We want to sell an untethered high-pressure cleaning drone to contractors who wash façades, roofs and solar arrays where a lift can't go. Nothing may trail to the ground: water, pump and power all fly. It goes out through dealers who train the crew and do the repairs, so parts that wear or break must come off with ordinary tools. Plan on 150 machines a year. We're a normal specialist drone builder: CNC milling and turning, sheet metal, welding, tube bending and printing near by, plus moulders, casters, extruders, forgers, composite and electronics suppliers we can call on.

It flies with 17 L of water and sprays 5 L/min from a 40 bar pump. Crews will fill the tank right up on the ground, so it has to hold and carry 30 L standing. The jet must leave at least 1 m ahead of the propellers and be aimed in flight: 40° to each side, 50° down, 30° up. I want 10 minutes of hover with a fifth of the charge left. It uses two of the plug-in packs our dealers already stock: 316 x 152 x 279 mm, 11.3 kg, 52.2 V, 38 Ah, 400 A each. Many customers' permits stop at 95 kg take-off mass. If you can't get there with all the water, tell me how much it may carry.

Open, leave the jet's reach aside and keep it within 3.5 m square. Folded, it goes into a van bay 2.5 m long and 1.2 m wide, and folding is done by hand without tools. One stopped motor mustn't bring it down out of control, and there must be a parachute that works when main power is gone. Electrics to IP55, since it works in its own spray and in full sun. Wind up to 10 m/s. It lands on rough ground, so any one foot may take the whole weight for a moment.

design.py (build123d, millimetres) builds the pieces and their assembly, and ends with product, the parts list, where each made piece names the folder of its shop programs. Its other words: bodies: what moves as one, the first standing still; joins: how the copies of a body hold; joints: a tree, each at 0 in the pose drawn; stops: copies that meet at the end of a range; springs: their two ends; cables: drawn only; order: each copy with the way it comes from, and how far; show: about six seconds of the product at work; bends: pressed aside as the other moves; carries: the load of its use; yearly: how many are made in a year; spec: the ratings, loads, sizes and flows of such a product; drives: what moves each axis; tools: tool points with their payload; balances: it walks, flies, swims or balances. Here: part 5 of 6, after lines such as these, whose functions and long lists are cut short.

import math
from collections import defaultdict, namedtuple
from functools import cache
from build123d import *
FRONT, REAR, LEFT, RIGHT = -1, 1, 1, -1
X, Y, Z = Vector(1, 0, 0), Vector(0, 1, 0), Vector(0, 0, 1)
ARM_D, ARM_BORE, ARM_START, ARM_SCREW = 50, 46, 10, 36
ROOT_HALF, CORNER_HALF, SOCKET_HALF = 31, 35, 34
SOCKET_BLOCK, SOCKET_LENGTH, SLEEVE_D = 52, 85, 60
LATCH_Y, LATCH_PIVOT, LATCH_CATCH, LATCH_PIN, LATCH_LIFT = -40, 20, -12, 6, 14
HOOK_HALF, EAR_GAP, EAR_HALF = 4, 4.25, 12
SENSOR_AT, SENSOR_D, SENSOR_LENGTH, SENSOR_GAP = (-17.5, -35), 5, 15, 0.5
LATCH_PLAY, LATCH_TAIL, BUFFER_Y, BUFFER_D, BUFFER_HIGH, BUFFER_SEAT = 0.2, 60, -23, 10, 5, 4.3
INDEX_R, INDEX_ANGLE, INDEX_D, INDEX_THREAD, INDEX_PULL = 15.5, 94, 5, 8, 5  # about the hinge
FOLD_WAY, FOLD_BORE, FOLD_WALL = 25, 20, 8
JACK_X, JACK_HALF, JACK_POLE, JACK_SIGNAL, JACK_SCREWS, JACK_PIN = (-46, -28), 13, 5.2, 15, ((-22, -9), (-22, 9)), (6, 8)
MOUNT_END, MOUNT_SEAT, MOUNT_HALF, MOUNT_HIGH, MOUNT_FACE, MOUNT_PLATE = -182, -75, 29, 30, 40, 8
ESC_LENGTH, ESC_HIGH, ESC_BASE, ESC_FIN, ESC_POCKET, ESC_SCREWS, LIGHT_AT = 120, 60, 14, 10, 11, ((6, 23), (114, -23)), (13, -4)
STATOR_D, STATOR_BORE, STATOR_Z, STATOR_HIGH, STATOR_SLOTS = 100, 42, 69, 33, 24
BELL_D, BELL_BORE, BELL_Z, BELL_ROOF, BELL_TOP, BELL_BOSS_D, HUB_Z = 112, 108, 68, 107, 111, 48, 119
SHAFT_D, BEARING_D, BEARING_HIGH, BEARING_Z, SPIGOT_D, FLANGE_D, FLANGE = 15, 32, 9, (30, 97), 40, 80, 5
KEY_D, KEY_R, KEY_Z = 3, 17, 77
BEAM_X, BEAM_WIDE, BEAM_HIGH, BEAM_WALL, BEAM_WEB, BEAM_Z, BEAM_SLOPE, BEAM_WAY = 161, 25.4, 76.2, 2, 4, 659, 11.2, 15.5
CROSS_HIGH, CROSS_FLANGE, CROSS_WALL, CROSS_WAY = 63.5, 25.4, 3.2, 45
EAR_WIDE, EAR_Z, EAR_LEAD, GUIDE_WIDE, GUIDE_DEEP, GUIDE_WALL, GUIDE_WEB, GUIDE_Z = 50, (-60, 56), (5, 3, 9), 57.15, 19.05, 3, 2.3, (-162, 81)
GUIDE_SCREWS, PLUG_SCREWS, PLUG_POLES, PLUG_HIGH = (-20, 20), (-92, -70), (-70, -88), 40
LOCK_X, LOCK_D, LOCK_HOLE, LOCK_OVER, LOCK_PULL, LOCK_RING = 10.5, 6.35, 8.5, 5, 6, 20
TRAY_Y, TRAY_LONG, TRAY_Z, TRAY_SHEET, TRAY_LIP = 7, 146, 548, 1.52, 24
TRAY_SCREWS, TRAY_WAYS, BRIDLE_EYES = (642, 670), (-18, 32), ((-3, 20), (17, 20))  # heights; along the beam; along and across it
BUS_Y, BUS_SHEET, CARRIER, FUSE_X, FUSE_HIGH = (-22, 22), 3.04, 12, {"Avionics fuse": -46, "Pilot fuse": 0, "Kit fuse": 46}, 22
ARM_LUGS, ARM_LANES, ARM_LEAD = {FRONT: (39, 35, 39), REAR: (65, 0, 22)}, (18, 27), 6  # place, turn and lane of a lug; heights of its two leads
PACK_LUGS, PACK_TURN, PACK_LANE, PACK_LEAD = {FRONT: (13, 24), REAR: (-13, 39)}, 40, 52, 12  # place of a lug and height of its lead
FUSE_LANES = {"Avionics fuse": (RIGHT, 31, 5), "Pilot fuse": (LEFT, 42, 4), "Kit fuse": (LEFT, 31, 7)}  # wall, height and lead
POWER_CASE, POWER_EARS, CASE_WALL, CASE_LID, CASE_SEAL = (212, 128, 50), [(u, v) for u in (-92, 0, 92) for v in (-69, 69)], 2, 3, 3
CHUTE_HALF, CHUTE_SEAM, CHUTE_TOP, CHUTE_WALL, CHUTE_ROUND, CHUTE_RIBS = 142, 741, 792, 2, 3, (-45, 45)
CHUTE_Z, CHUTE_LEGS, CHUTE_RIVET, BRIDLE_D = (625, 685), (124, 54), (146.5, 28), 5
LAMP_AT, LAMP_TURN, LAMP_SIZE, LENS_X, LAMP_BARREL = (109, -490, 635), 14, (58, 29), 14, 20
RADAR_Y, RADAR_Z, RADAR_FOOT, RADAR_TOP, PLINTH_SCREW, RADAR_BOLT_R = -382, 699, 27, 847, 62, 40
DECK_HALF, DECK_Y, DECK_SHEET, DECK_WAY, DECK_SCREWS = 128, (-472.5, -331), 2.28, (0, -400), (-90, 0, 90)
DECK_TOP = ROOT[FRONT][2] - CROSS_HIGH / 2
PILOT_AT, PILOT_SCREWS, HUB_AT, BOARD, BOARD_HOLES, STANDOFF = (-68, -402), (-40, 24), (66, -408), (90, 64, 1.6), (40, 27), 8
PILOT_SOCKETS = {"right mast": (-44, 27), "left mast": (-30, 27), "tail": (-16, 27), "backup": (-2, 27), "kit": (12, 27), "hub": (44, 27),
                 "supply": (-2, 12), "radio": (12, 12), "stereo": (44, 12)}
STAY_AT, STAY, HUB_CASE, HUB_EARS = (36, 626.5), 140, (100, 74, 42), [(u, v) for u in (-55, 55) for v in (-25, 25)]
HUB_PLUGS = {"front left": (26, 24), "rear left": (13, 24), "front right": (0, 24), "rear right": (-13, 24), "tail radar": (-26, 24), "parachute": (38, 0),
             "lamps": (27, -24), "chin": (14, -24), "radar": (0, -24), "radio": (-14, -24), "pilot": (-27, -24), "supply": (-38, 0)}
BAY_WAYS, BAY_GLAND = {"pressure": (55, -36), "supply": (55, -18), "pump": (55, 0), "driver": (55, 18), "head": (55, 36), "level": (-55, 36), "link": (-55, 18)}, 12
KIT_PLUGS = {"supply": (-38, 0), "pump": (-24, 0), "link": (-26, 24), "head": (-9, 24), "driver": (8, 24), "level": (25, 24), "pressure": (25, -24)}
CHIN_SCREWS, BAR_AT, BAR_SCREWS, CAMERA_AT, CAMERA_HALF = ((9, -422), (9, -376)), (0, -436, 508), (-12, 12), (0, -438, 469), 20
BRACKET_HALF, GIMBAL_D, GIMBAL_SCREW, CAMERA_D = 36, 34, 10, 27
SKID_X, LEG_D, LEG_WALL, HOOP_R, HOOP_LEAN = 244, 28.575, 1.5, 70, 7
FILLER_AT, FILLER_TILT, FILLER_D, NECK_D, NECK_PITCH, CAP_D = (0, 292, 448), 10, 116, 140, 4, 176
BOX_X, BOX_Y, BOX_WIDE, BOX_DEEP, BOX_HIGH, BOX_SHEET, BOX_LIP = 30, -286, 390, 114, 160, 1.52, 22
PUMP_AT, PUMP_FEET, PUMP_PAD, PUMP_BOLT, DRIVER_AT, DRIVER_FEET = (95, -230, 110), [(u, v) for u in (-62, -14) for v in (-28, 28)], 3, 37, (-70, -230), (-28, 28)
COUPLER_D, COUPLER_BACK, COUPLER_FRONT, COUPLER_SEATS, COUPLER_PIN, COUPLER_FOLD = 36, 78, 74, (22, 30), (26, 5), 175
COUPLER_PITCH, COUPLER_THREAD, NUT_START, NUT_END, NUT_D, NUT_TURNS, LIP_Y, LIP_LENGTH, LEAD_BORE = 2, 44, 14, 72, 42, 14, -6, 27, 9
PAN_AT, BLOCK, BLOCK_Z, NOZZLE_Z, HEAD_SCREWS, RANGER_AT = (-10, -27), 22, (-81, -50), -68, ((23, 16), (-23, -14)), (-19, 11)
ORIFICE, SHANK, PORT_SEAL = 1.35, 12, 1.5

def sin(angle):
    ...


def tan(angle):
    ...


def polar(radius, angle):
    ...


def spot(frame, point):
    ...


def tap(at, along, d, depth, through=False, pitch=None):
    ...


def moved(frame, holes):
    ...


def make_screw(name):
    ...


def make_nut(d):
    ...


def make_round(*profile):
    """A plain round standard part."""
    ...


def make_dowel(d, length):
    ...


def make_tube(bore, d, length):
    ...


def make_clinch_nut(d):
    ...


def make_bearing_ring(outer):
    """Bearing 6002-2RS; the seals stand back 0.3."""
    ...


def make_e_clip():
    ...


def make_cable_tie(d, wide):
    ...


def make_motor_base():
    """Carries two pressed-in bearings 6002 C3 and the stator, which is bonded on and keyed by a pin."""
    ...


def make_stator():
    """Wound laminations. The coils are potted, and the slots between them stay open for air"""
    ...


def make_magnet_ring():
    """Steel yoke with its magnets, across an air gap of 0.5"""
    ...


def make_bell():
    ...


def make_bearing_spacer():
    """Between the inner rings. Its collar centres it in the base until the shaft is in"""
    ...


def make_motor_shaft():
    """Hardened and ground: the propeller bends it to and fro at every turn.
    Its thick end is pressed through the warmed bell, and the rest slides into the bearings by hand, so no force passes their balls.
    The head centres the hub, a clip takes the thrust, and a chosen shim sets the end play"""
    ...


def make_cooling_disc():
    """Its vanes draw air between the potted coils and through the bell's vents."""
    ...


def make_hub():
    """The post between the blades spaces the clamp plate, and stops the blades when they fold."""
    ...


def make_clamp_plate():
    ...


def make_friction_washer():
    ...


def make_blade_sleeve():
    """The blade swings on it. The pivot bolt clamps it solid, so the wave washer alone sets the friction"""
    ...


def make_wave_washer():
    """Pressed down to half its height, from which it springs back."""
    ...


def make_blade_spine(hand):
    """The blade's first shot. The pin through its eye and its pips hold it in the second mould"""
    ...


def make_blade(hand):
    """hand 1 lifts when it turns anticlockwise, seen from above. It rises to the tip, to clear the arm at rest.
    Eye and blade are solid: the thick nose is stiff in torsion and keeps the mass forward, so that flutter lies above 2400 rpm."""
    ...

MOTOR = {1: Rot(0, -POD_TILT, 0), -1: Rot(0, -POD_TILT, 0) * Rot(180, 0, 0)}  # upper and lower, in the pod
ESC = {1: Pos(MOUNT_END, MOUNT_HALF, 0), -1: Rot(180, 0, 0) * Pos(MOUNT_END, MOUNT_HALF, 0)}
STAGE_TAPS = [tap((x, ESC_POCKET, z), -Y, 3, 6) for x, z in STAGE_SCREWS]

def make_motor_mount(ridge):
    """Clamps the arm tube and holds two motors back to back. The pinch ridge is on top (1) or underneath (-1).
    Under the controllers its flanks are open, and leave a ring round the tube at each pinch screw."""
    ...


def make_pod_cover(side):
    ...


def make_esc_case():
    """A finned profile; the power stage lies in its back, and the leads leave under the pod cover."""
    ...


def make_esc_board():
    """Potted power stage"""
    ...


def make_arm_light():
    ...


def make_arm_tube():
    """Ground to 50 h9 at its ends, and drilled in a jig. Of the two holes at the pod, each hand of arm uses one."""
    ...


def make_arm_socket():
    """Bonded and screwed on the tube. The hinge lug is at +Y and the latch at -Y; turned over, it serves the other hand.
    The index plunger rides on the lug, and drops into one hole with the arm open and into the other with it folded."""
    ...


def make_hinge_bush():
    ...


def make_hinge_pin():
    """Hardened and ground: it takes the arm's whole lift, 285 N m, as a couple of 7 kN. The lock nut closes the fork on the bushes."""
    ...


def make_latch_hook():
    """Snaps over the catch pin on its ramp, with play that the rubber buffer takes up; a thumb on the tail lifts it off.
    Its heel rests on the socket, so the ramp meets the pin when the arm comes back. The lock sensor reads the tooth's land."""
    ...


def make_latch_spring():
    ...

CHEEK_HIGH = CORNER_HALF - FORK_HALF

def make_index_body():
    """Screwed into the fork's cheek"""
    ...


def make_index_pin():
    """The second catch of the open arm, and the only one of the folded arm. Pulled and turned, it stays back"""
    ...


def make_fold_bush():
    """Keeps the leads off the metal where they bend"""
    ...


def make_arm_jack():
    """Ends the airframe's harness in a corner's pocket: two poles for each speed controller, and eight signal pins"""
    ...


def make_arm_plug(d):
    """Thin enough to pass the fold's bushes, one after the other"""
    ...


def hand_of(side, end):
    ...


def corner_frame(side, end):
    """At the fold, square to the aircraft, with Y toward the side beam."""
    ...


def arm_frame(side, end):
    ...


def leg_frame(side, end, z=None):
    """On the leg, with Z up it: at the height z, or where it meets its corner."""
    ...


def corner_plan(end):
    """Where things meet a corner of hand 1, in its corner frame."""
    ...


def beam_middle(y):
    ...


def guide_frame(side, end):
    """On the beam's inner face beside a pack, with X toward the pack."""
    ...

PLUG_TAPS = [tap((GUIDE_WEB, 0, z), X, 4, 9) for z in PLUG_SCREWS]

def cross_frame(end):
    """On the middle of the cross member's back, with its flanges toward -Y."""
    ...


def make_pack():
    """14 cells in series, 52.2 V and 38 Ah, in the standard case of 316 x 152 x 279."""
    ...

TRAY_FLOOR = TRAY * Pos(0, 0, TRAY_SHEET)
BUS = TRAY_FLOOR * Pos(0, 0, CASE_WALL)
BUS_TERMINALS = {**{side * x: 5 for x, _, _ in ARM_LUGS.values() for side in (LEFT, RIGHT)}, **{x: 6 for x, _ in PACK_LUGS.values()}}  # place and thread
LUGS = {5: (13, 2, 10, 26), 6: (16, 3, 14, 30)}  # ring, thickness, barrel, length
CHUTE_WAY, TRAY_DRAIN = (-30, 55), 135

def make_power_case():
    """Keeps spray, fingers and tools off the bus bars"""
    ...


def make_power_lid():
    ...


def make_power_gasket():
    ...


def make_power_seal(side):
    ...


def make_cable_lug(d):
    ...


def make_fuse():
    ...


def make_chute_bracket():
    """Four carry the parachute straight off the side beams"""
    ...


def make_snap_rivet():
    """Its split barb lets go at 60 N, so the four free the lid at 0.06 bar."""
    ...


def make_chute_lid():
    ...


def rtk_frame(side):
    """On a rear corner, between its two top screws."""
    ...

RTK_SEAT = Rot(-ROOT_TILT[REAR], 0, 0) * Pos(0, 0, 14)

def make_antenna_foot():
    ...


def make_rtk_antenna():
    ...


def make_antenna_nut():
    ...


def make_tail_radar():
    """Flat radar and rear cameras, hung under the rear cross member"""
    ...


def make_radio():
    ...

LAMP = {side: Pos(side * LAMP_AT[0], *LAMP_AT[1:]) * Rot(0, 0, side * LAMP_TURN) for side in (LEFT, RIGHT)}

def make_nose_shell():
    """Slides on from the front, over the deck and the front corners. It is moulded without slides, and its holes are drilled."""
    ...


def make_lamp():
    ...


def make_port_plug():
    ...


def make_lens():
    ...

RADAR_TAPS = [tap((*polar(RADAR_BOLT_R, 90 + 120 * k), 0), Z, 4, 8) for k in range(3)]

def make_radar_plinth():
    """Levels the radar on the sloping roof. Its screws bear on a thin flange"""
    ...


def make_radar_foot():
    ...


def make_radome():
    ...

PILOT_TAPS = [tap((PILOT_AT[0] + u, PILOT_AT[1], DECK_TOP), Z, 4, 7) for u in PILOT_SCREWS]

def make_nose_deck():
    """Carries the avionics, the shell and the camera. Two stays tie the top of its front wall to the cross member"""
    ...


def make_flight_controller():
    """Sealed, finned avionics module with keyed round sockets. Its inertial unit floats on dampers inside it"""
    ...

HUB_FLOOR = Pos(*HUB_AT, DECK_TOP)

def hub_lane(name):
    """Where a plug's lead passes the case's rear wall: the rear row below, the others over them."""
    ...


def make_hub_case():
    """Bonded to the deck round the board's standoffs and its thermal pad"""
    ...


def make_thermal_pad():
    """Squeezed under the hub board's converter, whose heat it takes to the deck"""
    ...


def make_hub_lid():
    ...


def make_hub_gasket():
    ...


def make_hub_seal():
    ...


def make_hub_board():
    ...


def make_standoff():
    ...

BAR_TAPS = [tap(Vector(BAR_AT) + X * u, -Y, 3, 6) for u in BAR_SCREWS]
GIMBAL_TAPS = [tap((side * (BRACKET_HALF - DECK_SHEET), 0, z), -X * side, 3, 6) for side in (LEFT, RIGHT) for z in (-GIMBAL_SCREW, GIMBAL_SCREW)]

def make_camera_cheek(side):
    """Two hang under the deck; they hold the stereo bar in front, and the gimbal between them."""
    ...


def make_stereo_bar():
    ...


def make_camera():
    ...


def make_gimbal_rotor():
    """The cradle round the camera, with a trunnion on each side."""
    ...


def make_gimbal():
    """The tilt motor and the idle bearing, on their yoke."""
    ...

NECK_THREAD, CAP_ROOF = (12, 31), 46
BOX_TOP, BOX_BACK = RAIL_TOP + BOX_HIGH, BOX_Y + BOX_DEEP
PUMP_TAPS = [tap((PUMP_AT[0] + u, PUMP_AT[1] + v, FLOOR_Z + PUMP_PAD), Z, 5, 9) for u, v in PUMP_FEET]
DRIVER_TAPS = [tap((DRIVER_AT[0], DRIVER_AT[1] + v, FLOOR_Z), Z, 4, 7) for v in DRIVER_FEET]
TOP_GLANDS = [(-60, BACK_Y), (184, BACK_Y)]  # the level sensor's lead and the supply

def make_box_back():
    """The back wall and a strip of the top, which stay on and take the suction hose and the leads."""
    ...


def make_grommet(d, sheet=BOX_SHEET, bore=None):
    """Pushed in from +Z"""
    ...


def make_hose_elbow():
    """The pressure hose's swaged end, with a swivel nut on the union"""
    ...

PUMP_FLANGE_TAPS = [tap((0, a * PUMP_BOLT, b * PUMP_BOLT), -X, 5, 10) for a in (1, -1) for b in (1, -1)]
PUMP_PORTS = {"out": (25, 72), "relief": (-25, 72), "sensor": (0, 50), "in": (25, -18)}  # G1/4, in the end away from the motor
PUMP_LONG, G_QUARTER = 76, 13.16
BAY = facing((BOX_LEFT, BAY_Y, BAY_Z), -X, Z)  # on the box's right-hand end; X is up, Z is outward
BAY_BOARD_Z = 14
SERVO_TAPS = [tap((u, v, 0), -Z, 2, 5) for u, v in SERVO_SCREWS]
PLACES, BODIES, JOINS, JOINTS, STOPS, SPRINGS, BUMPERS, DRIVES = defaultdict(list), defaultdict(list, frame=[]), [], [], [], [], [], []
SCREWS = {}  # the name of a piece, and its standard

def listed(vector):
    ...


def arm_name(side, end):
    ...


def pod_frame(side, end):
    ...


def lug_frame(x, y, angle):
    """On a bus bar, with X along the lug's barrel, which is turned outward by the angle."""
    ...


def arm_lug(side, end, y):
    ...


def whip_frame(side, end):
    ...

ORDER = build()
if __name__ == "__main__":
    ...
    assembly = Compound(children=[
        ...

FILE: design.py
        PLACES["Parachute lid"][0] * make_chute_lid(),  # Parachute lid-1
        PLACES["Radio module"][0] * make_radio(),  # Radio module-1
        PLACES["Parachute trigger"][0] * make_radio(),  # Parachute trigger-1
        PLACES["Tail radar"][0] * make_tail_radar(),  # Tail radar-1
        PLACES["Nose deck"][0] * make_nose_deck(),  # Nose deck-1
        *[place * make_standoff() for place in PLACES["Standoff"]],  # Standoff
        PLACES["Deck grommet"][0] * make_grommet(16, DECK_SHEET),  # Deck grommet-1
        PLACES["Flight controller"][0] * make_flight_controller(),  # Flight controller-1
        PLACES["Hub board"][0] * make_hub_board(),  # Hub board-1
        PLACES["Gimbal"][0] * make_gimbal(),  # Gimbal-1
        PLACES["Gimbal rotor"][0] * make_gimbal_rotor(),  # Gimbal rotor-1
        PLACES["Camera"][0] * make_camera(),  # Camera-1
        PLACES["Left camera cheek"][0] * make_camera_cheek(LEFT),  # Left camera cheek-1
        PLACES["Right camera cheek"][0] * make_camera_cheek(RIGHT),  # Right camera cheek-1
        PLACES["Stereo bar"][0] * make_stereo_bar(),  # Stereo bar-1
        PLACES["Nose shell"][0] * make_nose_shell(),  # Nose shell-1
        *[place * make_lamp() for place in PLACES["Lamp"]],  # Lamp
        *[place * make_lens() for place in PLACES["Lens"]],  # Lens
        *[place * make_port_plug() for place in PLACES["Port plug"]],  # Port plug
        PLACES["Radar plinth"][0] * make_radar_plinth(),  # Radar plinth-1
        PLACES["Radar foot"][0] * make_radar_foot(),  # Radar foot-1
        PLACES["Radome"][0] * make_radome(),  # Radome-1
        *[place * make_antenna_foot() for place in PLACES["Antenna foot"]],  # Antenna foot
        *[place * make_rtk_antenna() for place in PLACES["Satellite antenna"]],  # Satellite antenna
        *[place * make_antenna_nut() for place in PLACES["Antenna nut"]],  # Antenna nut
        *[place * make_arm_socket() for place in PLACES["Arm socket"]],  # Arm socket
        *[place * make_hinge_bush() for place in PLACES["Hinge bush"]],  # Hinge bush
        *[place * make_round((0, 0), (BUFFER_D, 0), (8.4, -BUFFER_HIGH), (0, -BUFFER_HIGH)) for place in PLACES["Fold buffer"]],  # Fold buffer
        *[place * make_latch_spring() for place in PLACES["Latch spring"]],  # Latch spring
        *[place * make_latch_hook() for place in PLACES["Latch hook"]],  # Latch hook
        *[place * make_dowel(LATCH_PIN, 2 * EAR_HALF) for place in PLACES["Latch pin"]],  # Latch pin
        *[place * make_arm_tube() for place in PLACES["Arm tube"]],  # Arm tube
        *[place * make_cable_tie(ARM_D, 6) for place in PLACES["Arm band"]],  # Arm band
        *[place * make_motor_mount(1) for place in PLACES["Front motor mount"]],  # Front motor mount

        *[place * make_motor_base() for place in PLACES["Motor base"]],  # Motor base
        *[place * make_bearing_ring(outer=True) for place in PLACES["Bearing outer ring"]],  # Bearing outer ring
        *[place * make_bearing_ring(outer=False) for place in PLACES["Bearing inner ring"]],  # Bearing inner ring
        *[place * make_dowel(KEY_D, 6) for place in PLACES["Stator key"]],  # Stator key
        *[place * make_stator() for place in PLACES["Stator"]],  # Stator
        *[place * make_tube(SHAFT_D + 0.1, 21, BELL_ROOF - BEARING_Z[1] - BEARING_HIGH) for place in PLACES["Shim"]],  # Shim
        *[place * make_bell() for place in PLACES["Bell"]],  # Bell
        *[place * make_motor_shaft() for place in PLACES["Motor shaft"]],  # Motor shaft
        *[place * make_magnet_ring() for place in PLACES["Magnet ring"]],  # Magnet ring
        *[place * make_e_clip() for place in PLACES["Shaft clip"]],  # Shaft clip
        *[place * make_cooling_disc() for place in PLACES["Cooling disc"]],  # Cooling disc
        *[place * make_hub() for place in PLACES["Hub"]],  # Hub
        *[place * make_blade_sleeve() for place in PLACES["Blade sleeve"]],  # Blade sleeve
        *[place * make_friction_washer() for place in PLACES["Friction washer"]],  # Friction washer
        *[place * make_blade(-1) for place in PLACES["Right blade"]],  # Right blade
        *[place * make_wave_washer() for place in PLACES["Wave washer"]],  # Wave washer
        *[place * make_clamp_plate() for place in PLACES["Clamp plate"]],  # Clamp plate
        *[place * make_nut(8) for place in PLACES["Lock nut M8"]],  # Lock nut M8
        *[place * make_esc_case() for place in PLACES["Controller case"]],  # Controller case
        *[place * make_esc_board() for place in PLACES["Power stage"]],  # Power stage
        *[place * make_arm_light() for place in PLACES["Arm light"]],  # Arm light
        *[place * make_blade(1) for place in PLACES["Left blade"]],  # Left blade
        *[place * make_pod_cover(1) for place in PLACES["Left pod cover"]],  # Left pod cover
        *[place * make_pod_cover(-1) for place in PLACES["Right pod cover"]],  # Right pod cover
        *[place * make_hinge_pin() for place in PLACES["Hinge pin"]],  # Hinge pin
        *[place * make_motor_mount(-1) for place in PLACES["Rear motor mount"]],  # Rear motor mount
        *[place * make_pack() for place in PLACES["Battery pack"]],  # Battery pack
        *[place * make_fold_bush() for place in PLACES["Fold bush"]],  # Fold bush
        *[place * make_index_body() for place in PLACES["Index body"]],  # Index body
        *[place * make_index_pin() for place in PLACES["Index pin"]],  # Index pin
        *[place * make_arm_jack() for place in PLACES["Arm jack"]],  # Arm jack
        *[place * make_arm_plug(10) for place in PLACES["Power plug"]],  # Power plug
        *[place * make_arm_plug(9) for place in PLACES["Signal plug"]],  # Signal plug
        *[place * make_cable_lug(6) for place in PLACES["Pack lug"]],  # Pack lug
        *[place * make_clinch_nut(6) for place in PLACES["Clinch nut M6"]],  # Clinch nut M6
        PLACES["Pilot fuse"][0] * make_fuse(),  # Pilot fuse-1
        *[place * make_chute_bracket() for place in PLACES["Parachute bracket"]],  # Parachute bracket
        *[place * make_snap_rivet() for place in PLACES["Snap rivet"]],  # Snap rivet
        PLACES["Power case"][0] * make_power_case(),  # Power case-1
        PLACES["Power lid"][0] * make_power_lid(),  # Power lid-1
        PLACES["Power gasket"][0] * make_power_gasket(),  # Power gasket-1
        PLACES["Hub case"][0] * make_hub_case(),  # Hub case-1
        PLACES["Hub lid"][0] * make_hub_lid(),  # Hub lid-1
        PLACES["Hub gasket"][0] * make_hub_gasket(),  # Hub gasket-1
        PLACES["Left power seal"][0] * make_power_seal(LEFT),  # Left power seal-1
        PLACES["Right power seal"][0] * make_power_seal(RIGHT),  # Right power seal-1
        PLACES["Hub seal"][0] * make_hub_seal(),  # Hub seal-1
        PLACES["Thermal pad"][0] * make_thermal_pad(),  # Thermal pad-1
        PLACES["Box back"][0] * make_box_back(),  # Box back-1
        PLACES["Hose elbow"][0] * make_hose_elbow(),  # Hose elbow-1
        *[place * make_bearing_spacer() for place in PLACES["Bearing spacer"]],  # Bearing spacer
        *[place * make_blade_spine(1) for place in PLACES["Left blade spine"]],  # Left blade spine
        *[place * make_blade_spine(-1) for place in PLACES["Right blade spine"]],  # Right blade spine
        *[place * make_screw("ISO7380 M3x10") for place in PLACES["Button screw M3x10"]],  # Button screw M3x10
        *[place * make_screw("ISO7380 M3x6") for place in PLACES["Button screw M3x6"]],  # Button screw M3x6
        *[place * make_screw("ISO7380 M3x8") for place in PLACES["Button screw M3x8"]],  # Button screw M3x8
        *[place * make_screw("ISO7380 M4x12") for place in PLACES["Button screw M4x12"]],  # Button screw M4x12
        *[place * make_screw("ISO7380 M4x35") for place in PLACES["Button screw M4x35"]],  # Button screw M4x35
        *[place * make_screw("ISO7380 M4x6") for place in PLACES["Button screw M4x6"]],  # Button screw M4x6
        *[place * make_screw("ISO7380 M4x8") for place in PLACES["Button screw M4x8"]],  # Button screw M4x8
        *[place * make_screw("ISO7380 M5x10") for place in PLACES["Button screw M5x10"]],  # Button screw M5x10
        *[place * make_screw("ISO7380 M5x12") for place in PLACES["Button screw M5x12"]],  # Button screw M5x12
        *[place * make_screw("ISO7380 M5x35") for place in PLACES["Button screw M5x35"]],  # Button screw M5x35
        *[place * make_screw("ISO7380 M5x45") for place in PLACES["Button screw M5x45"]],  # Button screw M5x45
        *[place * make_screw("ISO7380 M5x8") for place in PLACES["Button screw M5x8"]],  # Button screw M5x8
        *[place * make_screw("ISO7380 M8x16") for place in PLACES["Button screw M8x16"]],  # Button screw M8x16
        *[place * make_screw("ISO7380 M8x35") for place in PLACES["Button screw M8x35"]],  # Button screw M8x35
        *[place * make_screw("ISO4762 M2x6") for place in PLACES["Cap screw M2x6"]],  # Cap screw M2x6
        *[place * make_screw("ISO4762 M3x20") for place in PLACES["Cap screw M3x20"]],  # Cap screw M3x20
        *[place * make_screw("ISO4762 M3x8") for place in PLACES["Cap screw M3x8"]],  # Cap screw M3x8
        *[place * make_screw("ISO4762 M4x10") for place in PLACES["Cap screw M4x10"]],  # Cap screw M4x10
        *[place * make_screw("ISO4762 M4x12") for place in PLACES["Cap screw M4x12"]],  # Cap screw M4x12
        *[place * make_screw("ISO4762 M4x20") for place in PLACES["Cap screw M4x20"]],  # Cap screw M4x20
        *[place * make_screw("ISO4762 M4x8") for place in PLACES["Cap screw M4x8"]],  # Cap screw M4x8
        *[place * make_screw("ISO4762 M5x10") for place in PLACES["Cap screw M5x10"]],  # Cap screw M5x10
        *[place * make_screw("ISO4762 M5x14") for place in PLACES["Cap screw M5x14"]],  # Cap screw M5x14
        *[place * make_screw("ISO4762 M5x16") for place in PLACES["Cap screw M5x16"]],  # Cap screw M5x16
        *[place * make_screw("ISO4762 M5x20") for place in PLACES["Cap screw M5x20"]],  # Cap screw M5x20
        *[place * make_screw("ISO4762 M5x8") for place in PLACES["Cap screw M5x8"]],  # Cap screw M5x8
        *[place * make_screw("ISO4762 M6x10") for place in PLACES["Cap screw M6x10"]],  # Cap screw M6x10
        *[place * make_screw("ISO4762 M6x12") for place in PLACES["Cap screw M6x12"]],  # Cap screw M6x12
        *[place * make_screw("ISO4762 M6x20") for place in PLACES["Cap screw M6x20"]],  # Cap screw M6x20
        *[place * make_screw("ISO4017 M5x14") for place in PLACES["Hexagon screw M5x14"]],  # Hexagon screw M5x14
        *[place * make_screw("ISO4017 M5x20") for place in PLACES["Hexagon screw M5x20"]],  # Hexagon screw M5x20
        *[place * make_screw("TAPPING 2.2x9.5") for place in PLACES["Tapping screw 2.2x9.5"]],  # Tapping screw 2.2x9.5
        *[place * make_screw("TAPPING 2.9x9.5") for place in PLACES["Tapping screw 2.9x9.5"]],  # Tapping screw 2.9x9.5
        *[place * make_screw("TAPPING 4.2x13") for place in PLACES["Tapping screw 4.2x13"]],  # Tapping screw 4.2x13
        *[place * make_screw("TAPPING 4.2x19") for place in PLACES["Tapping screw 4.2x19"]],  # Tapping screw 4.2x19
        *[place * make_screw("TAPPING 4.2x9.5") for place in PLACES["Tapping screw 4.2x9.5"]],  # Tapping screw 4.2x9.5
    ])

# ---------------------------------------------------------------- the product

ALLOY, PROFILE, SHEET, STAINLESS, PRINT, NYLON = "aluminium 6061-T6", "aluminium 6063-T6", "aluminium 5052-H32", "stainless steel 303", "PA12", "PA6-GF30"
ANODISED, POWDER, BLACK, DARK, GREY, CARBON, BLADE_GREY = "#232324 anodised aluminium", "#2c2c2d paint", "#1e1e1f plastic", "#333335 plastic", "#8b8a8f plastic", "#29292a plastic", "#4a4a4c plastic"


def made(folder, material, finish, **more):
    return {"folder": folder, "material": material, "finish": finish, **more}


def bought(name, finish, material, grams, **more):
    return {"bought": name, "finish": finish, "material": material, "grams": grams, **more}


def thread(male, d, pitch, start, end):
    return {"male": male, "d": d, "pitch": pitch, "from": [0, 0, start], "to": [0, 0, end]}


def female(taps):
    return [{"male": False, "d": h.d, "pitch": h.pitch, "from": listed(h.at), "to": listed(h.at + h.along * h.depth)} for h in taps]


PORT_THREADS = female([tap((-PUMP_LONG, y, z), X, G_QUARTER, 10, pitch=1.337) for y, z in PUMP_PORTS.values()])
PIECES = {
    "Front rail": made("front_rail", PROFILE, ANODISED),
    "Bearer": made("bearer", PROFILE, ANODISED),
    "Post rail": made("post_rail", PROFILE, ANODISED),
    "Rail nut": bought("knurled closed rivet nut M5 for a wall of 2.5", "stainless steel", "stainless steel", 3, threads=[thread(False, 5, 0.8, 5, 14)], set=True),
    "Post shoe": made("post_shoe", ALLOY, ANODISED),
    "Post": made("post", PROFILE, ANODISED),
    "Tie plate": made("tie_plate", SHEET, ANODISED),
    "Tank saddle": made("tank_saddle", NYLON, BLACK),
    "Lock nut M4": {"bought": "ISO10511 M4"},
    "Rail plug": bought("ribbed square tube plug 22", BLACK, "HDPE", 2),
    "Pump box": made("pump_box", SHEET, POWDER),
    "Clinch nut M4": {"bought": "CLINCH M4"},
    "Dry bay": made("dry_bay", "ASA", BLACK),
    "Bay grommet": bought("sealing grommet 12 for a lead of 3 to 7 and a wall of 2.5", "black rubber", "rubber EPDM", 1),
    "Kit board": made("kit_board", "FR4", "green"),
    "Bay lid": made("bay_lid", "ASA", BLACK),
    "Bay gasket": made("bay_gasket", "foam", "black rubber"),
    "Box clip": made("box_clip", SHEET, ANODISED),
    "Pump crank": bought("three-plunger pump 40 bar 5 L/min", "stainless steel", "stainless steel", 250),
    "Pump": bought("three-plunger pump 40 bar 5 L/min", "brass", "brass", 1900, threads=female(moved(Pos(PUMP_AT).inverse(), PUMP_TAPS) + PUMP_FLANGE_TAPS) + PORT_THREADS),
    "Pump motor": bought("sealed brushless motor 52 V 750 W 3000 rpm", ANODISED, "aluminium", 1250),
    "Pump rotor": bought("sealed brushless motor 52 V 750 W 3000 rpm", "steel", "steel", 520),
    "Pressure fitting": bought("G1/4 hose fitting 100 bar", "brass", "brass", 30, threads=[thread(True, G_QUARTER, 1.337, 0, -8)]),
    "Relief valve": bought("G1/4 relief valve 45 bar with a return barb", "brass", "brass", 90, threads=[thread(True, G_QUARTER, 1.337, 0, -8)]),
    "Pressure sensor": bought("G1/4 pressure sensor 60 bar 5 V", "stainless steel", "stainless steel", 50, threads=[thread(True, G_QUARTER, 1.337, 0, -8)]),
    "Suction fitting": bought("G1/4 swivel tee with hose ends 12 and 5", "brass", "brass", 45, threads=[thread(True, G_QUARTER, 1.337, 0, -8)]),
    "Pump pad": made("pump_pad", "rubber EPDM", "black rubber"),
    "Pump driver": bought("sealed brushless driver 52 V 18 A", ANODISED, "aluminium", 180, threads=female(DRIVER_TAPS)),
    "Outlet plate": made("outlet_plate", SHEET, POWDER),
    "Bulkhead union": bought("G1/4 bulkhead union 100 bar", "blackened steel", "stainless steel", 45, threads=[thread(True, G_QUARTER, 1.337, 0, -20)]),
    "Bulkhead nut": bought("G1/4 lock nut", "stainless steel", "stainless steel", 8, threads=[thread(False, G_QUARTER, 1.337, -BOX_SHEET, -BOX_SHEET - 5)]),
    "Hatch": made("hatch", SHEET, POWDER),
    "Box lid": made("box_lid", SHEET, POWDER),
    "Grommet 16": bought("grommet 16", "black rubber", "rubber EPDM", 2),
    "Grommet 24": bought("grommet 24", "black rubber", "rubber EPDM", 3),
    "Lance saddle": made("lance_saddle", ALLOY, ANODISED),
    "Strut": bought("carbon tube 18 x 15", CARBON, "carbon fibre", 24),
    "Strut foot": made("strut_foot", ALLOY, ANODISED),
    "Root lance tube": bought("carbon tube 30 x 27, root length", CARBON, "carbon fibre", 182),
    "Lance cap": made("lance_cap", ALLOY, ANODISED),
    "Hose clip": made("hose_clip", PRINT, BLACK),
    "Coupler socket": made("coupler_socket", ALLOY, ANODISED),
    "Lead bush": bought("nylon bush 6.6 x 9 x 22 with rounded ends", BLACK, "PA6", 1),
    "Coupler plug": made("coupler_plug", ALLOY, ANODISED, threads=[{**thread(True, COUPLER_D, COUPLER_PITCH, 0, 0), "from": [COUPLER_FRONT, 0, 0], "to": [COUPLER_THREAD, 0, 0]}]),
    "Coupler pin": {"bought": "ISO2338 5x26"},
    "Coupler sleeve": made("coupler_sleeve", ALLOY, ANODISED, threads=[thread(False, COUPLER_D, COUPLER_PITCH, NUT_END, COUPLER_THREAD + 4)]),
    "Middle lance tube": bought("carbon tube 30 x 27, middle length", CARBON, "carbon fibre", 173),
    "Tip lance tube": bought("carbon tube 30 x 27, tip length", CARBON, "carbon fibre", 153),
    "Head fork": made("head_fork", ALLOY, ANODISED),
    "Head case": made("head_case", PRINT, DARK),
    "Head pin": {"bought": "ISO2338 4x16"},
    "Servo": bought("waterproof low-profile bus servo 12 V 2 N m, gears 288:1", BLACK, "PA6", 50, threads=female(SERVO_TAPS)),
    "Servo output": bought("waterproof low-profile bus servo 12 V 2 N m, gears 288:1", "steel", "stainless steel", 3),
    "Set screw": {"bought": "ISO4026 M3x4"},
    "Head lid": made("head_lid", PRINT, DARK),
    "Rangefinder": bought("sealed laser rangefinder 5 V", "clear", "PC", 6),
    "Nozzle block": made("nozzle_block", ALLOY, ANODISED, threads=[{**thread(False, 10, 1, 0, 0), "from": [0, -BLOCK / 2, NOZZLE_Z], "to": [0, BLOCK / 2, NOZZLE_Z]}]),
    "Port seal": bought("bonded seal M10 with NBR lip, 100 bar", "stainless steel", "stainless steel", 1),
    "Nozzle": made("nozzle", STAINLESS, "stainless steel", threads=[thread(True, 10, 1, -2, -SHANK)]),
    "Hose tail": bought("M10 x 1 swivel hose end, swaged, 100 bar", "stainless steel", "stainless steel", 20, threads=[thread(True, 10, 1, 0, -SHANK)]),
    "Tank": made("tank", "HDPE", "#e4e4e4 plastic"),
    "Tank nut": bought("knurled closed rivet nut M5 with sealant, for a wall of 3", "stainless steel", "stainless steel", 3, threads=[thread(False, 5, 0.8, 5, 14)], set=True),
    "Filler neck": made("filler_neck", "HDPE", "#e4e4e4 plastic", threads=[thread(True, NECK_D, NECK_PITCH, *NECK_THREAD)]),
    "Cap gasket": made("cap_gasket", "rubber EPDM", "black rubber"),
    "Filler cap": made("filler_cap", "HDPE", BLACK, threads=[thread(False, NECK_D, NECK_PITCH, NECK_THREAD[0] + 4, NECK_THREAD[1] - 6)]),
    "Tank bush": bought("tank sealing bush 22 x 16", "black rubber", "rubber EPDM", 3),
    "Strainer": bought("tank outlet with 50-mesh strainer and shut-off valve", BLACK, "PP", 60),
    "Level sensor": bought("liquid level sensor 5 V, probe 262", BLACK, "PP", 55),
    "Skid hoop": made("skid_hoop", ALLOY, ANODISED),
    "Leg antenna": bought("clip-on radio antenna 2.4 and 5.8 GHz", BLACK, "PC", 30),
    "Front left leg socket": made("front_left_leg_socket", ALLOY, ANODISED),
    "Lock nut M5": {"bought": "ISO7040 M5"},
    "Rear left leg socket": made("rear_left_leg_socket", ALLOY, ANODISED),
    "Leg tie": bought("cable tie 4", BLACK, "PA6", 1),
    "Skid yoke": made("skid_yoke", ALLOY, ANODISED),
    "Front right leg socket": made("front_right_leg_socket", ALLOY, ANODISED),
    "Rear right leg socket": made("rear_right_leg_socket", ALLOY, ANODISED),
    "Tee back": made("tee_back", NYLON, BLACK),
    "Front crossbar": made("front_crossbar", PROFILE, ANODISED),
    "Tee front": made("tee_front", NYLON, BLACK),
    "Rear crossbar": made("rear_crossbar", PROFILE, ANODISED),
    "Front cross member": made("front_cross_member", PROFILE, ANODISED),
    "Cross grommet": bought("grommet 22 for a wall of 3.2", "black rubber", "rubber EPDM", 2),
    "Front left corner": made("front_left_corner", ALLOY, ANODISED),
    "Lock sensor": bought("all-metal inductive switch 5 x 15, 12 V, range 1 mm", "stainless steel", "stainless steel", 2),
    "Left beam": made("left_beam", PROFILE, ANODISED),
    "Rear left corner": made("rear_left_corner", ALLOY, ANODISED),
    "Front right corner": made("front_right_corner", ALLOY, ANODISED),
    "Right beam": made("right_beam", PROFILE, ANODISED),
    "Rear right corner": made("rear_right_corner", ALLOY, ANODISED),
    "Rear cross member": made("rear_cross_member", PROFILE, ANODISED),
    "Pack guide": made("pack_guide", PROFILE, ANODISED),
    "Plunger body": bought("self-clinching spring latch 6.35 with bevelled pin, pull ring and lock-out", "blackened steel", "stainless steel", 4),
    "Plunger pin": bought("self-clinching spring latch 6.35 with bevelled pin, pull ring and lock-out", "blackened steel", "stainless steel", 11),
    "Pack socket": bought("battery socket 60 V 400 A with floating contacts", BLACK, "PA6", 70, threads=female(PLUG_TAPS)),
    "Pack rest": made("pack_rest", PRINT, BLACK),
    "Centre tray": made("centre_tray", SHEET, ANODISED),
    "Bus carrier": made("bus_carrier", "phenolic laminate", "brown plastic"),
    "Bus bar": made("bus_bar", "copper", "tin"),
    "Clinch nut M5": {"bought": "CLINCH M5"},
    "Cable lug": bought("crimp lug M5 25 mm2, for two leads of 10", "tin", "copper", 8),
    "Spacer": bought("aluminium spacer 10 x 140, M5 inside", ANODISED, "aluminium", 29, threads=[thread(False, 5, 0.8, 0, 12), thread(False, 5, 0.8, STAY, STAY - 12)]),
    "Avionics fuse": bought("fuse 5 A 80 V in a two-pole holder", BLACK, "PA6", 20),
    "Kit fuse": bought("fuse 30 A 80 V in a two-pole holder", BLACK, "PA6", 20),
    "Beam grommet": bought("grommet 25 for a wall of 5.5", "black rubber", "rubber EPDM", 3),
    "Parachute case": made("parachute_case", "ASA", DARK),
    "Parachute": bought("packed parachute for 110 kg in a sealed bag, with gas generator", "orange plastic", "PA6", 2900),
    "Parachute lid": made("parachute_lid", "ASA", DARK),
    "Radio module": bought("sealed radio and video link module 12 V 6 W", ANODISED, "aluminium", 90),
    "Parachute trigger": bought("parachute trigger unit with its own cell", ANODISED, "aluminium", 90),
    "Tail radar": bought("rear phased-array radar with stereo cameras 12 V 8 W", DARK, "PC", 380),
    "Nose deck": made("nose_deck", SHEET, ANODISED),
    "Standoff": {"bought": "STANDOFF M3x8"},
    "Deck grommet": bought("grommet 16 for sheet 2.3", "black rubber", "rubber EPDM", 2),
    "Flight controller": bought("sealed flight controller 20 to 60 V 8 W, with damped inertial unit, satellite receiver, three isolated CAN ports, Ethernet and PWM", "aluminium", "aluminium", 380, threads=female(PILOT_TAPS)),
    "Hub board": made("hub_board", "FR4", "green"),
    "Gimbal": bought("gimbal motor 12 V with yoke and magnetic angle sensor", ANODISED, "aluminium", 55, threads=female(GIMBAL_TAPS)),
    "Gimbal rotor": bought("gimbal motor 12 V with yoke and magnetic angle sensor", ANODISED, "aluminium", 14),
    "Camera": bought("pilot camera 12 V 3 W", DARK, "aluminium", 30),
    "Left camera cheek": made("left_camera_cheek", SHEET, ANODISED),
    "Right camera cheek": made("right_camera_cheek", SHEET, ANODISED),
    "Stereo bar": bought("stereo camera bar 12 V 3 W", DARK, "PC", 70, threads=female(BAR_TAPS)),
    "Nose shell": made("nose_shell", "ASA", GREY),
    "Lamp": bought("twin LED headlamp 12 V 5 W", BLACK, "aluminium", 45),
    "Lens": bought("lamp lens 15", "#8c8c90 plastic", "PC", 1),
    "Port plug": bought("blanking plug 10", "black rubber", "rubber EPDM", 1),
    "Radar plinth": made("radar_plinth", "ASA", GREY),
    "Radar foot": bought("front phased-array radar 12 V 12 W", "#3a3a3c paint", "aluminium", 330, threads=female(RADAR_TAPS)),
    "Radome": bought("front phased-array radar 12 V 12 W", GREY, "PC", 420),
    "Antenna foot": made("antenna_foot", PRINT, BLACK),
    "Satellite antenna": bought("RTK satellite antenna, M12 stud", GREY, "PC", 55, threads=[thread(True, 12, 1, 0, -13)]),
    "Antenna nut": bought("panel nut M12 x 1", "stainless steel", "stainless steel", 4, threads=[thread(False, 12, 1, -5, -9)]),
    "Arm socket": made("arm_socket", "aluminium 7075-T6", ANODISED),
    "Hinge bush": made("hinge_bush", "phosphor bronze", "bronze"),
    "Fold buffer": {"bought": "FOOT 10x5"},
    "Latch spring": made("latch_spring", "stainless steel 304", "stainless steel"),
    "Latch hook": made("latch_hook", "aluminium 7075-T6", ANODISED),
    "Latch pin": {"bought": "ISO2338 6x24"},
    "Arm tube": bought("carbon tube 50 h9 x 46, cut and drilled", CARBON, "carbon fibre", 305),
    "Arm band": bought("cable tie 6", BLACK, "PA6", 3),
    "Front motor mount": made("front_motor_mount", ALLOY, ANODISED),
    "Motor base": made("motor_base", ALLOY, ANODISED),
    "Bearing outer ring": {"bought": "BEARING 6002"},
    "Bearing inner ring": {"bought": "BEARING 6002"},
    "Stator key": {"bought": "ISO2338 3x6"},
    "Stator": bought("frameless outrunner motor 100 x 33 with potted windings, 48 rpm/V, 52 V 4 kW", "copper", "copper", 1050),
    "Shim": bought("shim DIN 988 15 x 21 x 1", "steel", "stainless steel", 1),
    "Bell": made("bell", ALLOY, ANODISED),
    "Motor shaft": made("motor_shaft", "stainless steel 420", "stainless steel"),
    "Magnet ring": bought("frameless outrunner motor 100 x 33 with potted windings, 48 rpm/V, 52 V 4 kW", "steel", "steel", 290),
    "Shaft clip": {"bought": "DIN6799 12"},
    "Cooling disc": made("cooling_disc", NYLON, BLACK),
    "Hub": made("hub", ALLOY, ANODISED),
    "Blade sleeve": made("blade_sleeve", STAINLESS, "stainless steel"),
    "Friction washer": made("friction_washer", "acetal (POM)", BLACK),
    "Right blade": made("right_blade", NYLON, BLADE_GREY),
    "Wave washer": bought("three-wave spring washer 13 x 22 x 0.25, 1.4 high, 60 N at 0.7", "stainless steel", "stainless steel", 0.5),
    "Clamp plate": made("clamp_plate", ALLOY, ANODISED),
    "Lock nut M8": {"bought": "ISO7040 M8"},
    "Controller case": made("controller_case", PROFILE, ANODISED),
    "Power stage": bought("potted brushless speed controller 60 V 120 A", BLACK, "FR4", 110, threads=female(STAGE_TAPS)),
    "Arm light": bought("LED position light 12 V 0.5 W", "clear", "PC", 2),
    "Left blade": made("left_blade", NYLON, BLADE_GREY),
    "Left pod cover": made("left_pod_cover", "ASA", BLACK),
    "Right pod cover": made("right_pod_cover", "ASA", BLACK),
    "Hinge pin": made("hinge_pin", "stainless steel 420", "stainless steel", threads=[thread(True, 8, 1.25, -CORNER_HALF, -CORNER_HALF - 11.5)]),
    "Rear motor mount": made("rear_motor_mount", ALLOY, ANODISED),
    "Battery pack": bought("lithium battery 14S 52.2 V 38 Ah, 400 A, with protection, thermistor and switch", DARK, "PC", 11300),
    "Fold bush": bought("nylon bush 20 x 25 x 8 with rounded ends", BLACK, "PA6", 1.4),
    "Index body": bought("index plunger M8 x 1, pin 5, with lock-out", "blackened steel", "stainless steel", 6, threads=[thread(True, INDEX_THREAD, 1, 0, 0.4 - CHEEK_HIGH)]),
    "Index pin": bought("index plunger M8 x 1, pin 5, with lock-out", "blackened steel", "stainless steel", 8),
    "Arm jack": bought("sealed coded receptacle 60 V, four poles 150 A and eight signal pins", BLACK, "PA6", 40),
    "Power plug": bought("sealed coded single-pole plug 60 V 150 A", BLACK, "PA6", 5),
    "Signal plug": bought("sealed keyed plug with eight pins", BLACK, "PA6", 3),
    "Pack lug": bought("crimp lug M6 50 mm2", "tin", "copper", 16),
    "Clinch nut M6": {"bought": "CLINCH M6"},
    "Pilot fuse": bought("fuse 2 A 80 V in a two-pole holder", BLACK, "PA6", 20),
    "Parachute bracket": made("parachute_bracket", PROFILE, ANODISED),
    "Snap rivet": bought("nylon snap rivet 3.1 for a grip of 4.5, release 60 N", BLACK, "PA6", 0.1),
    "Power case": made("power_case", PRINT, BLACK),
    "Power lid": made("power_lid", "PC", BLACK),
    "Power gasket": made("power_gasket", "foam", "black rubber"),
    "Hub case": made("hub_case", PRINT, BLACK),
    "Hub lid": made("hub_lid", "PC", BLACK),
    "Hub gasket": made("hub_gasket", "foam", "black rubber"),
    "Left power seal": made("left_power_seal", "rubber EPDM", "black rubber"),
    "Right power seal": made("right_power_seal", "rubber EPDM", "black rubber"),
    "Hub seal": made("hub_seal", "rubber EPDM", "black rubber"),
    "Thermal pad": bought("self-adhesive thermal gap pad 40 x 40 x 6.35, 3 W/m K", "grey rubber", "silicone", 28),
    "Box back": made("box_back", SHEET, POWDER),
    "Hose elbow": bought("G1/4 swivel hose elbow, swaged, 100 bar", "stainless steel", "stainless steel", 35, threads=[thread(False, G_QUARTER, 1.337, -12, -20.5)]),
    "Bearing spacer": made("bearing_spacer", ALLOY, "aluminium"),
    "Left blade spine": made("left_blade_spine", NYLON, BLADE_GREY),
    "Right blade spine": made("right_blade_spine", NYLON, BLADE_GREY),
    **{piece: {"bought": standard, "finish": "blackened steel"} for piece, standard in SCREWS.items()},
}

CABLES = []


def at(frame, *points, body="frame"):
    return [(body, spot(frame, point)) for point in points]


def fixed(*points):
    return at(Location(), *points)


def lead(d, stations, finish="black rubber", bend=3.3):
    """A cable from station to station, round each on so many diameters where there is room."""
    (first, start), (last, end) = stations[0], stations[-1]
    through = [[first, listed(start), listed((stations[1][1] - start).normalized())]]
    for (_, before), (body, here), (_, after) in zip(stations, stations[1:], stations[2:]):
        come, go = (here - before).normalized(), (after - here).normalized()
        room = [(here - other).length * (0.9 if other is tip else 0.48) for other, tip in ((before, start), (after, end))]
        reach = min(max(bend * d * tan(come.get_angle(go) / 2), 2 * d), *room)
        through += [[body, listed(here - come * reach), listed(come)], [body, listed(here + go * reach), listed(go)]]
    through.append([last, listed(end), listed((end - stations[-2][1]).normalized())])
    CABLES.append({"d": d, "finish": finish, "through": through})


def coil(frame, radius, pitch, turns, body="frame"):
    """Slack, wound about the frame's Z."""
    return at(frame, *((*polar(radius, 60 * k), pitch * k / 6) for k in range(6 * turns + 1)), body=body)


def in_corner(side, end, *points):
    return at(corner_frame(side, end), *((hand_of(side, end) * x, y, z) for x, y, z in points))


def in_root(side, end, *points):
    """On the frame, square to an arm, with Y toward its hinge."""
    return at(arm_frame(side, end), *((x, hand_of(side, end) * y, z) for x, y, z in points))


def beam_mouth(side, end, a=0, b=0):
    """From inside the side beam into the corner's pocket; a and b are the place in the bundle."""
    c, y = corner_plan(end), end * 170
    inside = fixed((side * (BEAM_X + BEAM_WAY + 1 + a), y, beam_middle(y) + 12 * (end == REAR) + b))
    return inside + in_corner(side, end, (c.beam + BEAM_WAY + 1 + a, c.face + 12, b), (c.beam + BEAM_WAY + a, c.face - 14, b))


def side_door(side, end):
    """From between the beams into the corner's pocket."""
    c = corner_plan(end)
    return in_corner(side, end, (c.inner - 40, c.leg.Y + 2, 8), (c.leg.X, c.leg.Y + 2, 8))


def to_jack(side, end, y, z):
    return in_root(side, end, (JACK_X[0] - 20, y, z), (JACK_X[0], y, z))


def to_controller(side, end, level, plug, a, b, slot):
    """From a plug through the fold's bushes and the tube, and back out of the mount's window into a slot of the controller's notch."""
    arm, root, esc = arm_name(side, end) + " arm", arm_frame(side, end) * Pos(0, hand_of(side, end) * a, b), pod_frame(side, end) * ESC[level]
    slack = [(SOCKET_LENGTH + 42 * k, 0, 16 * (-1) ** k - b / 2) for k in range(1, 13)]  # the fold draws 80 out of the tube
    bow = [(ESC_LENGTH - 26, -MOUNT_HALF + 3, level * b), (ESC_LENGTH + 21, -MOUNT_HALF + 3, level * b), (ESC_LENGTH + 21, 6, slot), (ESC_LENGTH - 25, 6, slot)]
    return in_root(side, end, (JACK_X[1] + 11, *plug), (1 - FOLD_WALL, a, b)) + at(root, (SOCKET_LENGTH, 0, 0), *slack, body=arm) + at(esc, *bow, body=arm)


def tray_door(side, end, a=0, b=0):
    """From the tray into the side beam, heading for that end."""
    y = TRAY_WAYS[end == REAR] - end * a
    return fixed(*((side * x, y + end * v, beam_middle(y) + b) for x, v in ((BEAM_X - 29, a / 2 - 6), (BEAM_X + BEAM_WAY + a, a / 4 - 1.5))))


def out_of_case(side, y, z, inside, outside):
    """Square through the power case's seal, from so far inside its wall to so far outside."""
    return at(TRAY_FLOOR, *((side * (POWER_CASE[0] / 2 + x), y, z) for x in (-inside, outside)))


def from_fuse(piece):
    side, z, _ = FUSE_LANES[piece]
    x, top = FUSE_X[piece], CASE_WALL + CARRIER + FUSE_HIGH
    start = at(TRAY_FLOOR, (x + side * 13, 0, z)) if z < top else at(TRAY_FLOOR, (x + side * 9, 0, top), (x + side * 24, 0, z))
    return start + out_of_case(side, 0, z, 0, TRAY_DRAIN - POWER_CASE[0] / 2)[1:]


def from_plug(name):
    """From a plug of the hub board, through its case's seal."""
    (u, v), (_, z, _) = HUB_PLUGS[name], hub_lane(name)
    return at(HUB_FLOOR, (u, v, STANDOFF - DECK_SHEET + BOARD[2]), (u, v, z), (u, HUB_CASE[1] / 2 + 16, z))


def aft(side):
    """From over the deck through the cross member, to a front corner."""
    return at(cross_frame(FRONT), (side * CROSS_WAY, -31, 4), (side * CROSS_WAY, 28, 4)) + side_door(side, FRONT)


def from_pilot(name, side=RIGHT):
    """Up from a socket of the flight controller; what goes to the left side passes under the stays."""
    u, v = PILOT_SOCKETS[name]
    return at(Pos(*PILOT_AT, DECK_TOP), (u, v, 34), (u, v, 60)) + aft(RIGHT)[:side == LEFT]


def along_beam(side, a=0, b=0):
    return aft(side) + beam_mouth(side, FRONT, a, b)[::-1] + beam_mouth(side, REAR, a, b)


def from_bay(name, high=40):
    """From a plug of the kit board, over its edge and straight through its own grommet into the pump box."""
    return at(BAY, (*KIT_PLUGS[name], BAY_BOARD_Z + BOARD[2]), (*KIT_PLUGS[name], high), (*BAY_WAYS[name], high), (*BAY_WAYS[name], -30))

def lay_power():
    for pole, (y, colour) in enumerate(zip(BUS_Y, ("red rubber", "black rubber"))):
        out = math.copysign(1, y)
        for end in (FRONT, REAR):
            x, z = PACK_LUGS[end]
            lug = at(lug_frame(x, y, PACK_TURN), (LUGS[6][3], 0, 7), ((PACK_LANE - abs(y)) / sin(PACK_TURN), 0, 7 + 4 * (end == REAR)))
            socket = at(guide_frame(LEFT, end), *((LOCK_X, end * v, PLUG_POLES[1 - pole]) for v in (GUIDE_WIDE / 2 + 26, EAR_WIDE / 2)))
            lead(PACK_LEAD, lug + out_of_case(LEFT, out * PACK_LANE, z, 45, 44)[end == FRONT:] + socket, colour)
            for side in (LEFT, RIGHT):
                for level, high in zip((-1, 1), ARM_LANES):
                    a, b, plug = 3.1 * level, -3.1 * out, (JACK_POLE * level, -JACK_POLE * out)
                    start = at(arm_lug(side, end, y), (LUGS[5][3], 0, 5 + 2 * level)) + out_of_case(side, out * ARM_LUGS[end][2], high, 6 if end == REAR else 34, 26)
                    lead(ARM_LEAD, start + tray_door(side, end, a, b) + beam_mouth(side, end, a, b)[:2 + (end == REAR)] + to_jack(side, end, *plug), colour)
                    lead(ARM_LEAD, to_controller(side, end, level, plug, a, b, -6.5 - 6.2 * pole), colour)
        for x in FUSE_X.values():
            terminal = min(BUS_TERMINALS, key=lambda t: abs(t - x))
            lead(4, at(BUS * Pos(0, 0, CARRIER), (x + (terminal - x) / 2, out * 8, 16), (terminal, y - out * 6, BUS_SHEET + 3)), colour)
    for side in (LEFT, RIGHT):
        for end in (FRONT, REAR):
            for level in (1, -1):
                pod, arm = pod_frame(side, end), arm_name(side, end) + " arm"
                for phase in range(3):
                    slot, coil = 3 + 5 * phase, polar(STATOR_D / 2 - 8, 166 - 9 * phase)
                    lead(4.5, at(pod * ESC[level], (ESC_LENGTH - 25, 6, slot), (ESC_LENGTH + 17 - 3 * phase, 6, slot), body=arm)
                         + at(pod * MOTOR[level], (-46, 33, MOUNT_FACE + 11), (*coil, MOUNT_FACE + 15), (*coil, STATOR_Z), body=arm))
    forward = lambda side: tray_door(side, FRONT, 0, 7) + beam_mouth(side, FRONT, 0, 7) + aft(side)[::-1]
    lead(5, from_fuse("Avionics fuse") + forward(RIGHT) + from_plug("supply")[::-1])
    lead(4, from_fuse("Pilot fuse") + forward(LEFT) + from_pilot("supply", LEFT)[::-1])
    leg = [spot(leg_frame(LEFT, FRONT, z), (-8, LEG_D / 2 + gap, 0)) for z, gap in ((515, 14), (460, 3), (280, 3))]
    x, y = TOP_GLANDS[1]
    down = fixed((TRAY_DRAIN, TRAY_Y, TRAY_Z - 26), (BEAM_X + 12, -60, TRAY_Z - 26), *leg, (x, y, BOX_TOP + 40), (x, y, BOX_TOP - 30),
                 (130, BOX_BACK - 10, BOX_TOP - 30), (-20, BOX_BACK - 10, BOX_TOP - 30), (-80, BOX_BACK - 12, BOX_TOP - 18))
    lead(7, from_fuse("Kit fuse") + down + from_bay("supply", 62)[::-1])
    lead(3, from_pilot("kit", LEFT) + forward(LEFT)[::-1] + fixed((TRAY_DRAIN, TRAY_Y, TRAY_Z + 56)) + down + from_bay("link")[::-1])


def lay_signals():
    for side in (LEFT, RIGHT):
        for end in (FRONT, REAR):
            name = arm_name(side, end)
            way_out = (aft(side)[:-1] if end == FRONT else along_beam(side, 0, -7)) + to_jack(side, end, 0, JACK_SIGNAL)
            lead(3, from_plug(name) + way_out)
            lead(2, from_pilot("backup", side) + way_out)
            x, y = SENSOR_AT[0], SENSOR_AT[1] + SENSOR_LENGTH
            lead(2, in_root(side, end, (x, y, 0), (x - 2, y + 5, 0), (JACK_X[0] - 10, y + 5, JACK_SIGNAL)) + in_root(side, end, (JACK_X[0] - 10, 0, JACK_SIGNAL), (JACK_X[0], 0, JACK_SIGNAL)))
            lead(3, to_controller(side, end, 1, (0, JACK_SIGNAL), 0, 8, -1))
            for level in (1, -1):
                lead(3, at(pod_frame(side, end) * ESC[level], *((LIGHT_AT[0], y, LIGHT_AT[1]) for y in (ESC_POCKET, ESC_BASE + ESC_FIN)), body=name + " arm"))
            bow = [(ESC_LENGTH - 25, 6, -1), (ESC_LENGTH + 12, 6, -1)]
            lead(3, at(pod_frame(side, end) * ESC[1], *bow, body=name + " arm") + at(pod_frame(side, end) * ESC[-1], *bow[::-1], body=name + " arm"))
        mast = from_pilot("left mast" if side == LEFT else "right mast", side)
        lead(3, mast + along_beam(side, 4, 0) + at(rtk_frame(side) * RTK_SEAT, (0, 0, -46), (0, 0, -13)))
        lamp = coil(Pos(side * 70, -410, 640), 22, 6, 2) + at(LAMP[side], (-side * LENS_X, 40, 0), (-side * LENS_X, 14, 0))
        lead(3, from_plug("lamps") + at(HUB_FLOOR, (HUB_PLUGS["lamps"][0], 48, 70)) + lamp)
    tail, top, radio = cross_frame(REAR), -CROSS_HIGH / 2, lambda x: at(cross_frame(FRONT), (x, -36, 0), (x, -CROSS_WALL - 18, 0))
    for d, source, z in ((4, from_plug("tail radar"), top - 24), (3, from_pilot("tail"), top - 36)):
        lead(d, source + along_beam(RIGHT, -4, 0) + side_door(RIGHT, REAR)[::-1] + at(tail, (50, 22, z), (50, -4, z)))
    trigger = side_door(LEFT, REAR)[::-1] + at(tail, (-CROSS_WAY, 24, 0), (-CROSS_WAY, -14, 0), (-30, -14, 0))
    lead(3, from_plug("parachute") + along_beam(LEFT, -4, 0) + trigger)
    x, y = CHUTE_WAY[0], CHUTE_WAY[1] + TRAY_Y
    under = fixed((x, y, CHUTE_Z[0] + CHUTE_WALL), (x, y, CHUTE_Z[0] - 14), (70, y - 30, CHUTE_Z[0] - 14))
    lead(3, under + tray_door(LEFT, REAR, 0, 7) + beam_mouth(LEFT, REAR, 0, 7) + trigger)
    lead(4, from_plug("pilot") + fixed((0, -358, DECK_TOP + 38), (0, -375, DECK_TOP + 60)) + from_pilot("hub")[::-1])
    lead(4, from_plug("radio") + radio(10))
    lead(3, from_pilot("radio") + fixed((-10, -392, DECK_TOP + 68), (-10, -380, DECK_TOP + 32)) + radio(-10)[1:])
    slack = coil(Pos(0, RADAR_Y - 30, 640), 26, 6, 2)  # long enough to draw the shell off
    lead(4, from_plug("radar") + at(HUB_FLOOR, (0, 48, 70)) + slack + fixed((0, RADAR_Y, 660), (0, RADAR_Y, RADAR_Z)))
    drop = fixed((*DECK_WAY, DECK_TOP + 32))
    chin = from_plug("chin") + fixed((0, -358, DECK_TOP + 32)) + drop
    for source, x in ((chin, 2), (from_pilot("stereo") + fixed((*DECK_WAY, DECK_TOP + 60)), -2)):
        lead(3, source + fixed((x, DECK_WAY[1], BAR_AT[2]), Vector(BAR_AT) + X * x))
    for source, x in ((chin, 2), (radio(0)[1:] + drop, -2)):
        lead(3, source + fixed((x, DECK_WAY[1], 490)) + at(Pos(CAMERA_AT), (x, 28, 6), (x, 14, 6), body="camera"))
    lead(3, chin + fixed((*DECK_WAY, 500)) + at(Pos(CAMERA_AT), (CAMERA_HALF + 6, 30, 10), (CAMERA_HALF + 6, GIMBAL_D / 2 - 1, 5)))
    for side in (LEFT, RIGHT):
        for end in (FRONT, REAR):
            fin, inboard = whip_frame(side, end), lambda r, z: (*polar(r, 90 * side * end), z)
            mast = at(corner_frame(side, end), (hand_of(side, end) * (corner_plan(end).inner - 12), corner_plan(end).leg.Y, -CORNER_HALF - 10))
            way_out = at(cross_frame(FRONT), (side * 30, -12, 0), (side * CROSS_WAY, -12, 0))
            way_out += aft(side)[1:-1] if end == FRONT else along_beam(side, 4, 4)[1:] + side_door(side, REAR)[::-1]
            lead(2, way_out + mast + at(fin, inboard(LEG_D / 2 + 16, 48), inboard(LEG_D / 2 + 2, 24)))
